I have just been with a builder of small research vacuum chambers. They feed, vent and sample gas through thin metal tube, and want an adapter from a CF16 port to a 1/4 inch compression tube fitting. Their users join the tube themselves, with no welding on site. We expect to sell 2,000 a year.

**What it meets**
- Port: CF16 to ISO 3669, a knife-edge flange 34 mm across and 7.5 mm thick. It takes six M4 bolts on a 27 mm circle and a 2 mm copper gasket. The bolts go in from the tube side, past the finished adapter. Their heads are 7 mm wide and 4 mm high.
- Tube: annealed stainless, 6.35 mm outside, 0.89 mm wall. Ready-cut lines go 15.0 to 15.6 mm into the fitting before tightening. The adapter must not be narrower than the tube's own 4.57 mm bore.
- Tools: their fitters carry 1/2 and 9/16 inch spanners.

**What it must stand**
- Vacuum inside, from 1e-9 mbar up to atmospheric pressure when vented; nitrogen, argon and helium.
- Baking at 300 °C with the line connected.
- Helium leak no more than 1e-9 mbar l/s.
- A sideways knock or sag of 50 N at the outer end of the fitting, and a pull of 100 N along the tube.
- The line comes off at each service, about 20 times on the same tube.

**Room**
No more than 50 mm from the port's sealing face to the end of the fitting, because a cover closes over the ports.

**Price**
They would pay about €70, so it should cost us no more than €28 to make.

**Who makes it**
A vacuum components firm: welding and brazing, milling, turning, grinding, sheet work, a wash line and leak testing. It buys in castings, forgings, bellows, ceramics, plating and heat treatment.

# The design

**What the brief really asks**

The port and the tube are fixed. I am free to choose how the tube is sealed and held, how that fitting joins the flange, and how the 50 mm is used. Three loads matter.

- Tightening. I estimate 12 N m at the spanner, to be tested. On an 11.11 mm thread with a torque factor of 0.15 that gives 12 / (0.15 × 0.01111) = 7.2 kN of thrust.
- Side load: 50 N at the outer end.
- Pull: 100 N on the tube. With vacuum inside, air pressure pushes the tube inward with only 0.1 MPa × 31.7 mm² = 3 N.

**Sealing a tube that gets baked**

1. *Metal seal, no elastomer.* An O-ring gland would be simpler and kinder to the tube. It loses because common vacuum rubbers stop near 200 °C and let helium through. The seal is therefore made by squeezing metal onto the tube.

2. *Two ferrules, not one.* A single ferrule would have to be smooth and yielding to seal, and hard and sharp to grip. I split the jobs.
   - The front ferrule is cold-drawn 316 of at least 690 MPa yield. Its 6.85 mm nose meets a cone in the body and is squeezed onto the tube.
   - The back ferrule is 17-4PH aged to 42 HRC, far harder than annealed tube, so its nose can bite. Carburised 316 would also do, but needs a specialist treatment. Ageing is an ordinary furnace cycle, which suits the €28.

3. *Angles that put the force at the edges.* The front ferrule tapers at 15° to the axis and the body's cone at 20°, so the nose touches first. The back ferrule's 30° nose sits in a 35° mouth, so the force lands over its biting edge.

4. *Travel set by turns.* The thread is 7/16-20 UNF, and 1 1/4 turns from finger-tight advance the nut 1.25 × 1.27 = 1.59 mm. The nut starts 5.1 mm from the body's hexagon, and inside it has about 2.2 mm before its core meets the end of the body. About 3.4 full threads are engaged at the start. The lead angle is about 2.2°, so the thread holds itself.

**Joining a slim fitting to a wide flange**

5. *Two pieces and a weld, not one piece.* A single piece would need no weld. It would need 34.1 mm of 33.8 mm round: 30,600 mm³, or 242 g. A flange blank and a hexagon blank, at finished lengths, come to 11,200 mm³, or 89 g, and the flats arrive drawn. I judge that this saves more than the weld costs. The weld becomes the weak spot, so it gets the next three decisions.

6. *Weld on the vacuum side.* A weld round the back of the flange is easier to reach. It would leave the gap round the stub open to the vacuum, as a pocket that empties slowly. I put the weld at the mouth of the bore, and the gap stays open to the air. The body's 6.45 mm stub enters a 6.5 mm socket, 5.5 mm deep, and stops on a lip 0.8 mm thick. The stub's wall is 0.825 mm, and 0.72 mm at its tapered end, so both melt alike and little heat reaches the knife edge.

7. *Side load.* The stub's end is 6.24 mm outside and 4.8 mm inside, a section modulus of 15.4 mm³. With 50 N at the nut's outer end, 39.5 mm away, the stress is 1,970 / 15.4 = 128 MPa. Annealed 304, which is what a weld leaves, yields near 205 MPa. At the middle of the nut the load uses about half of yield. That is cold: at 300 °C annealed 304 yields at only about 110 to 130 MPa, so a 50 N sag during a bake leaves no margin.

8. *A hexagon on the body.* If the flange held the body against tightening, the stub's end would see 12,000 / 30.9 = 388 MPa in shear, over three times what annealed 304 bears. A second spanner on the body takes that torque instead.

**Room for bolts and spanners**

9. *Hexagons.* The body is 12.7 mm across flats and the nut 14.29 mm, to suit the two spanners. The nut's corners are trimmed to 16.2 mm, and a bolt head passes with 13.5 − 3.5 − 8.1 = 1.9 mm to spare.

10. *Stem.* The body's hexagon stands 10.5 mm behind the flange, 6.5 mm above the bolt heads, so a spanner swings over them. The whole is 41.5 mm long. A 20 mm gap would make it 51 mm, too long for the cover, and would load the weld more.

11. *Cold-drawn hexagon bar.* The neck behind the thread is 9.3 mm, with the 6.45 mm tube socket reaching into it. A heavy-handed 15 N m gives 15,000 / 121 = 124 MPa in shear. Annealed 304 bears about 118 MPa; bar of 515 MPa yield bears about 297 MPa.

12. *Bore.* Flange and body are bored 4.8 mm, wider than the tube's 4.57 mm. That still leaves a 0.8 mm ledge to stop the tube, 15.3 mm from the nut's end.

**The knife edge**

13. The seat follows the standard: a 21.4 mm recess, with the knife's tip on 18.3 mm and 0.65 mm under the face. On a 2 mm gasket the faces first stand 2 − 2 × 0.65 = 0.7 mm apart, so each edge can sink 0.35 mm. Two grooves between bolt holes lead helium to the gasket. A rotatable flange would add a ring for nothing, since the tube lies on the axis.

**Making 2,000 a year**

No forming tool is needed; everything comes from bar.

- Flange, 304: turned in two set-ups, drilled and grooved on the mill; the knife edge is finished last, by grinding.
- Body, 304: sawn from drawn hexagon and turned. Thread, cone and socket are cut in one chucking, so that they share an axis.
- Front ferrule, 316: turned nose outward, parted off at the back, tumbled.
- Back ferrule, 17-4PH: turned nose outward, then aged. It is not tumbled, which would blunt the edge.
- Nut, 304: sawn from drawn hexagon, turned and tumbled, then silvered inside, because bare stainless threads gall.
- Bought in: bar, ageing and silvering. Gasket, bolts and tube belong to the installation.

**Assembly**

1. Wash, rinse and dry all pieces.
2. Push the stub into the flange until it meets the lip. Shield the knife edge.
3. Weld all round from the vacuum side, under argon and without filler.
4. Inspect and helium test.
5. Drop in the front ferrule, then the back ferrule, noses toward the body.
6. Screw the nut on finger-tight, cap the knife edge and bag.

**Check against the brief**

- CF16 port, gasket and bolts: met; 33.8 mm across, 7.5 mm thick, six 4.4 mm holes on 27 mm.
- Bolts from the tube side: met, 1.9 mm clear of the nut.
- Length up to 50 mm: met, 41.5 mm.
- Tube entry 15.0 to 15.6 mm: met at nominal sizes, 15.3 mm. The tolerances of body, ferrules and nut may together take no more than 0.25 mm off that.
- Bore at least 4.57 mm: 4.8 mm as turned; to be gauged after welding, since the bead could narrow it.
- Spanners: met.
- Side load 50 N: to be tested cold, and not shown for a bake. The stub's end sees 128 MPa against 205 MPa cold, but against 110 to 130 MPa at 300 °C, so its wall, and the lip to match, must be made thicker before release. The thin lip and the weld carry the same moment, and their strength depends on how deep the weld runs.
- Nitrogen, argon and helium: met; inside the adapter they touch only bare stainless steel.
- Vacuum of 1e-9 mbar, pull 100 N, 20 refits and leak rate: to be tested.
- Bake at 300 °C: to be tested as an assembly. All pieces are metal, and the back ferrule is aged near 500 °C.
- Cost €28: not costed. Two-piece bar work, drawn flats and plain ageing serve it.

Trade-offs I accept:

- Cold, the stub's end starts to yield near 80 N at the nut's outer end, and a shallow weld sooner, so the line needs a clamp nearby. The clamp doesn't replace the thicker wall that baking calls for.
- 17-4PH is magnetic and loses toughness in deep cold.
- The narrow gap round the tube inside its socket pumps out slowly.
- The ferrule angles need proving on real tube.

design.py (build123d, millimetres) builds the pieces and their assembly, and ends with product, the parts list, where each made piece names the folder of its shop programs. Its other words: bodies: what moves as one, the first standing still; joins: how the copies of a body hold; joints: a tree, each at 0 in the pose drawn; after: joints that move first; stops: copies that meet at the end of a range; order: each copy with the way it comes from, and how far; show: about six seconds of the product at work; stands: false if it is held, hung or bolted down; mounted: what a wall, door or bench holds; comes_out: pulls right out; part_of: the larger machine; yearly: how many are made in a year; spec: the ratings, loads, sizes and flows of such a product.

FILE: design.py
"""Adapter from a CF16 vacuum flange to a 1/4 inch two-ferrule tube fitting."""
from math import radians, tan

from build123d import *


def slope(angle):
    return tan(radians(angle))


# Flange: fixed CF16, with outline, holes and gasket seat to ISO 3669; z = 0 is the sealing face
FLANGE_D, FLANGE_T, FLANGE_CHAMFER = 33.8, 7.5, 0.6
BOLTS, BOLT_CIRCLE, BOLT_HOLE, HOLE_CHAMFER = 6, 27, 4.4, 0.2
RIM_GROOVE_R, RIM_GROOVE_DEPTH, RIM_GROOVE_Z = 1.5, 0.2, FLANGE_T / 2
RECESS_D, FLOOR_DEPTH = 21.4, 1.2  # gasket recess
KNIFE_D, KNIFE_DEPTH, OUTER_FLANK, INNER_FLANK = 18.3, 0.65, 20, 30  # knife edge
# Two leak check grooves of the standard's depth; their round ends open in the chamfer and leave the rim unbroken
LEAK_R, LEAK_DEPTH, LEAK_START, LEAK_END = 1.25, 1.3, 11.2, 15.75
LEAK_ANGLE = 180 / BOLTS  # midway between the holes
BORE = 4.8  # through flange and body
LIP_T = 0.8  # the weld socket's bottom: it stops the stub, and is as thin as the stub's wall
STUB_HOLE, EDGE = 6.5, 0.1  # the weld socket; its broken edge is the joint line round the stub
STUB_STOP = FLOOR_DEPTH + LIP_T
WALL_DEPTH = KNIFE_DEPTH + (RECESS_D - KNIFE_D) / 2 * slope(OUTER_FLANK)
FLOOR_D = KNIFE_D - 2 * (FLOOR_DEPTH - KNIFE_DEPTH) * slope(INNER_FLANK)

# Thread of body and nut: 7/16-20 UNF to ASME B1.1
THREAD_D, PITCH = 11.11, 1.27
FLANK_UNDER, NUT_OVER = 0.05, 0.04  # on the pitch diameter: body class 3A, nut 2B after silvering
HEX_YIELD, FERRULE_YIELD = 515, 690  # MPa at least: the bar is strain-hardened to bear the spanner

# Body: z = 0 is the stub's end, on the bottom of the weld socket
STUB_D, STUB_L = STUB_HOLE - 0.05, 16  # a slip fit
STUB_LEAD, STUB_LEAD_ANGLE = 0.4, 15  # lead-in, which also clears the socket's corner
BODY_AF, BODY_CORNERS, BODY_HEX_L, BODY_BEVEL = 12.7, 14.4, 5.7, 12
NECK_D, NECK_L, ROOT_R = 9.3, 2.8, 0.4
PORT_L, THREAD_CHAMFER = 10.4, 0.85  # from the hexagon to the mouth
SOCKET_D, SOCKET_DEPTH = 6.45, 7.9  # takes 1/4 inch (6.35) tube
SEAT_D, SEAT_ANGLE = 8.3, 20  # cone for the front ferrule
STUB_TIP_D = STUB_D - 2 * STUB_LEAD * slope(STUB_LEAD_ANGLE)
BEVEL_L = (BODY_CORNERS - NECK_D) / 2 * slope(BODY_BEVEL)
NECK_Z = STUB_L + BODY_HEX_L
THREAD_Z = NECK_Z + NECK_L
BODY_L = NECK_Z + PORT_L
SEAT_DEPTH = (SEAT_D - SOCKET_D) / 2 / slope(SEAT_ANGLE)

# Ferrules, bored like the socket: z = 0 is the nose
FERRULE_D, NOSE_D = 9.1, 6.85
FRONT_L, FRONT_ANGLE = 4.7, 15
MOUTH_D, MOUTH_ANGLE, NOSE_ANGLE = 7.85, 35, 30  # the mouth bears on the back ferrule right over its biting edge
BACK_L, BACK_NECK_D, BACK_NECK_L = 2.7, 7.7, 1.8  # the collar stays clear of the front ferrule when swaged
COLLAR_D, COLLAR_CHAMFER, COLLAR_ROOT_R = 9.6, 0.1, 0.2  # the nut's core centres the collar
LEAD_D = SOCKET_D + 0.5  # a 45 degree lead-in for the tube
DRIVE_ANGLE = 15  # of the nut's shoulder and the collar's back
TAPER_L = (FERRULE_D - NOSE_D) / 2 / slope(FRONT_ANGLE)
MOUTH_Z = FRONT_L - (MOUTH_D - SOCKET_D) / 2 / slope(MOUTH_ANGLE)
NOSE_L = (BACK_NECK_D - NOSE_D) / 2 / slope(NOSE_ANGLE)
LEAD_Z = BACK_L - (LEAD_D - SOCKET_D) / 2
DRIVE_D = COLLAR_D - 2 * COLLAR_CHAMFER
DRIVE_Z = BACK_L - (DRIVE_D - LEAD_D) / 2 * slope(DRIVE_ANGLE)

# Nut: z = 0 is the threaded mouth
NUT_AF, NUT_CORNERS, NUT_L, NUT_FACE_D, NUT_BEVEL = 14.29, 16.2, 12.7, 13.4, 30
CROWN_D, CROWN_L, CROWN_R = 13.6, 2.8, 0.6
ENTRY_D, ENTRY_L, ENTRY_CHAMFER = 6.5, 2.6, 0.3
NUT_CORE, NUT_THREAD_L, NUT_MOUTH_D = 9.8, 7.4, 11.5  # thread to spare for the 1 1/4 turns of swaging
NUT_HEX_FROM = (NUT_CORNERS - NUT_FACE_D) / 2 * slope(NUT_BEVEL)
NUT_HEX_TO = NUT_L - CROWN_L - (NUT_CORNERS - CROWN_D) / 2 * slope(NUT_BEVEL)
SHOULDER_Z = NUT_L - ENTRY_L
CORE_DEPTH = SHOULDER_Z - (NUT_CORE - ENTRY_D) / 2 * slope(DRIVE_ANGLE)

# Places along the axis: finger-tight, each piece touches the next
FRONT_X = STUB_STOP + BODY_L - (SEAT_D - NOSE_D) / 2 / slope(SEAT_ANGLE)
BACK_X = FRONT_X + FRONT_L - (MOUTH_D - NOSE_D) / 2 / slope(MOUTH_ANGLE)
NUT_X = BACK_X + BACK_L + (LEAD_D - ENTRY_D) / 2 * slope(DRIVE_ANGLE) - SHOULDER_Z
AXIS_Z = FLANGE_D / 2
BODY_TURN, NUT_TURN = 22, 27  # the hexagons are not indexed to the bolt holes


def make_flange():
    with BuildPart() as leak_groove:
        with BuildSketch():
            SlotCenterToCenter(LEAK_END - LEAK_START, 2 * LEAK_R)
            split(bisect_by=Plane.XZ)
        revolve(axis=Axis.X)
    with BuildPart() as flange:
        with BuildSketch(Plane.XZ) as section:
            Polygon((BORE / 2, FLOOR_DEPTH), (FLOOR_D / 2, FLOOR_DEPTH), (KNIFE_D / 2, KNIFE_DEPTH),
                    (RECESS_D / 2, WALL_DEPTH), (RECESS_D / 2, 0), (FLANGE_D / 2, 0),
                    (FLANGE_D / 2, FLANGE_T), (STUB_HOLE / 2, FLANGE_T), (STUB_HOLE / 2, STUB_STOP),
                    (BORE / 2, STUB_STOP), align=None)
            chamfer(section.vertices().group_by(Axis.X)[-1], FLANGE_CHAMFER)
            for mouth in (STUB_HOLE / 2, FLANGE_T), (RECESS_D / 2, 0):
                chamfer(section.vertices().sort_by_distance(mouth)[0], EDGE)
            with Locations((FLANGE_D / 2 - RIM_GROOVE_DEPTH + RIM_GROOVE_R, RIM_GROOVE_Z)):
                Circle(RIM_GROOVE_R, mode=Mode.SUBTRACT)
        revolve(axis=Axis.Z)
        with PolarLocations(BOLT_CIRCLE / 2, BOLTS):
            Hole(BOLT_HOLE / 2)
        chamfer(flange.edges(Select.LAST).filter_by(GeomType.CIRCLE), HOLE_CHAMFER)
        with PolarLocations((LEAK_START + LEAK_END) / 2, 2, start_angle=LEAK_ANGLE):
            with Locations(Location((0, 0, LEAK_DEPTH - LEAK_R), (90, 0, 0))):
                add(leak_groove.part, mode=Mode.SUBTRACT)
    return flange.part


def make_body():
    with BuildPart() as body:
        with BuildSketch(Plane.XZ) as section:
            Polygon((BORE / 2, 0), (STUB_TIP_D / 2, 0), (STUB_D / 2, STUB_LEAD), (STUB_D / 2, STUB_L), (NECK_D / 2, STUB_L),
                    (BODY_CORNERS / 2, STUB_L + BEVEL_L), (BODY_CORNERS / 2, NECK_Z - BEVEL_L),
                    (NECK_D / 2, NECK_Z), (NECK_D / 2, THREAD_Z), (THREAD_D / 2, THREAD_Z + (THREAD_D - NECK_D) / 2),
                    (THREAD_D / 2, BODY_L - THREAD_CHAMFER), (THREAD_D / 2 - THREAD_CHAMFER, BODY_L),
                    (SEAT_D / 2, BODY_L), (SOCKET_D / 2, BODY_L - SEAT_DEPTH),
                    (SOCKET_D / 2, BODY_L - SOCKET_DEPTH), (BORE / 2, BODY_L - SOCKET_DEPTH), align=None)
            for root in (STUB_D / 2, STUB_L), (NECK_D / 2, NECK_Z):
                fillet(section.vertices().sort_by_distance(root)[0], ROOT_R)
        revolve(axis=Axis.Z)
        with BuildSketch():
            RegularPolygon(BODY_AF / 2, 6, major_radius=False)
        extrude(amount=BODY_L, mode=Mode.INTERSECT)
    return body.part


def make_front_ferrule():
    with BuildPart() as ferrule:
        with BuildSketch(Plane.XZ):
            Polygon((SOCKET_D / 2, 0), (NOSE_D / 2, 0), (FERRULE_D / 2, TAPER_L), (FERRULE_D / 2, FRONT_L),
                    (MOUTH_D / 2, FRONT_L), (SOCKET_D / 2, MOUTH_Z), align=None)
        revolve(axis=Axis.Z)
    return ferrule.part


def make_back_ferrule():
    with BuildPart() as ferrule:
        with BuildSketch(Plane.XZ) as section:
            Polygon((SOCKET_D / 2, 0), (NOSE_D / 2, 0), (BACK_NECK_D / 2, NOSE_L), (BACK_NECK_D / 2, BACK_NECK_L),
                    (COLLAR_D / 2, BACK_NECK_L), (COLLAR_D / 2, DRIVE_Z - COLLAR_CHAMFER), (DRIVE_D / 2, DRIVE_Z),
                    (LEAD_D / 2, BACK_L), (SOCKET_D / 2, LEAD_Z), align=None)
            fillet(section.vertices().sort_by_distance((BACK_NECK_D / 2, BACK_NECK_L))[0], COLLAR_ROOT_R)
        revolve(axis=Axis.Z)
    return ferrule.part


def make_nut():
    with BuildPart() as nut:
        with BuildSketch(Plane.XZ) as section:
            Polygon((NUT_MOUTH_D / 2, 0), (NUT_FACE_D / 2, 0), (NUT_CORNERS / 2, NUT_HEX_FROM),
                    (NUT_CORNERS / 2, NUT_HEX_TO), (CROWN_D / 2, NUT_L - CROWN_L), (CROWN_D / 2, NUT_L),
                    (ENTRY_D / 2, NUT_L), (ENTRY_D / 2, SHOULDER_Z), (NUT_CORE / 2, CORE_DEPTH),
                    (NUT_CORE / 2, NUT_THREAD_L), (THREAD_D / 2, NUT_THREAD_L),
                    (THREAD_D / 2, (NUT_MOUTH_D - THREAD_D) / 2), align=None)
            fillet(section.vertices().group_by(Axis.Y)[-1].sort_by(Axis.X)[-1], CROWN_R)
            chamfer(section.vertices().group_by(Axis.Y)[-1].sort_by(Axis.X)[0], ENTRY_CHAMFER)
        revolve(axis=Axis.Z)
        with BuildSketch():
            RegularPolygon(NUT_AF / 2, 6, major_radius=False)
        extrude(amount=NUT_L, mode=Mode.INTERSECT)
    return nut.part


def on_axis(x, turn=0):
    return Location(Plane((x, 0, AXIS_Z), x_dir=(0, 1, 0), z_dir=(1, 0, 0))) * Rot(Z=turn)


if __name__ == "__main__":
    assembly = Compound(children=[
        on_axis(0) * make_flange(),  # Flange-1
        on_axis(STUB_STOP, BODY_TURN) * make_body(),  # Body-1
        on_axis(FRONT_X) * make_front_ferrule(),  # Front ferrule-1
        on_axis(BACK_X) * make_back_ferrule(),  # Back ferrule-1
        on_axis(NUT_X, NUT_TURN) * make_nut(),  # Nut-1
    ])

OUT = [1, 0, 0]
NUT_OFF, BACK_OFF, FRONT_OFF = 14 * 360, 7, 4
WETTED = ["Flange-1", "Body-1", "Front ferrule-1"]
product = {
    "name": "CF16 flange to 1/4 inch compression tube adapter",
    "yearly": 2000,
    "pieces": {
        "Flange": {"folder": "flange", "material": "stainless steel 304", "finish": "stainless steel"},
        "Body": {"folder": "body", "material": "stainless steel 304", "finish": "stainless steel",
                 "threads": [{"male": True, "d": THREAD_D, "pitch": PITCH, "from": [0, 0, BODY_L], "to": [0, 0, THREAD_Z]}]},
        "Front ferrule": {"folder": "front_ferrule", "material": "stainless steel 316", "finish": "stainless steel"},
        "Back ferrule": {"folder": "back_ferrule", "material": "stainless steel 17-4PH", "finish": "stainless steel"},
        # Only the nut's inside is silvered, against galling
        "Nut": {"folder": "nut", "material": "stainless steel 304", "finish": "stainless steel", "inside": "silver",
                "threads": [{"male": False, "d": THREAD_D, "pitch": PITCH, "from": [0, 0, 0], "to": [0, 0, NUT_THREAD_L]}]},
    },
    "bodies": {"frame": ["Flange-1", "Body-1"], "nut": ["Nut-1"], "back ferrule": ["Back ferrule-1"], "front ferrule": ["Front ferrule-1"]},
    # TIG without filler from the vacuum side fuses the lip to the stub's end all round; each weld is helium tested
    "joins": [["Body-1", "Flange-1", "weld"]],
    "joints": [
        # 0 is finger-tight, as sold;
        {"name": "nut", "type": "screw", "on": "frame", "moves": "nut", "at": [NUT_X, 0, AXIS_Z], "axis": OUT,
         "pitch": PITCH, "range": [0, NUT_OFF], "comes_out": True},
        {"name": "back ferrule", "type": "slide", "on": "frame", "moves": "back ferrule", "at": [BACK_X, 0, AXIS_Z], "axis": OUT,
         "range": [0, BACK_OFF], "after": {"nut": NUT_OFF}, "comes_out": True},
        {"name": "front ferrule", "type": "slide", "on": "frame", "moves": "front ferrule", "at": [FRONT_X, 0, AXIS_Z], "axis": OUT,
         "range": [0, FRONT_OFF], "after": {"nut": NUT_OFF, "back ferrule": BACK_OFF}, "comes_out": True},
    ],
    "stops": [
        {"joint": "nut", "at": 0, "between": ["Nut-1", "Back ferrule-1"]},
        {"joint": "back ferrule", "at": 0, "between": ["Back ferrule-1", "Front ferrule-1"]},
        {"joint": "front ferrule", "at": 0, "between": ["Front ferrule-1", "Body-1"]},
    ],
    "order": [
        {"put": ["Flange-1"]},
        {"put": ["Body-1"], "from": OUT, "travel": 10},
        {"put": ["Front ferrule-1"], "from": OUT, "travel": 10},
        {"put": ["Back ferrule-1"], "from": OUT, "travel": 10},
        {"put": ["Nut-1"], "from": OUT, "travel": 15},
    ],
    "show": [
        {"move": {"nut": NUT_OFF}, "seconds": 2},
        {"move": {"back ferrule": BACK_OFF, "front ferrule": FRONT_OFF}, "seconds": 1},
        {"move": {"back ferrule": 0, "front ferrule": 0}, "seconds": 1},
        {"move": {"nut": 0}, "seconds": 2.5},
    ],
    "stands": False,
    "mounted": ["Flange-1"],
    "part_of": "vacuum chamber",
    "spec": {
        "size": [NUT_X + NUT_L, FLANGE_D, FLANGE_D], "grams": 63,
        "mates": [["Flange-1", "CF16 flange", [0, 0, AXIS_Z], [-1, 0, 0]],
                  ["Nut-1", "1/4 inch two-ferrule tube port", [NUT_X + NUT_L, 0, AXIS_Z], OUT]],
        "vacuum": WETTED, "wetted": WETTED, "meets": ["N2", "Ar", "He"],
        "mbar": 1e-9, "bar": 1, "bake_c": 300, "range_c": [-196, 300],
        "loads": [{"in": "Body-1", "bar": 1}, {"on": "Nut-1", "newtons": 50, "way": [0, 0, -1]}],
        "flows": [{"of": "nitrogen", "bar": 1, "in": [FRONT_X, 0, AXIS_Z], "out": [FLOOR_DEPTH + 1, 0, AXIS_Z], "bore": 4.6}],
    },
}
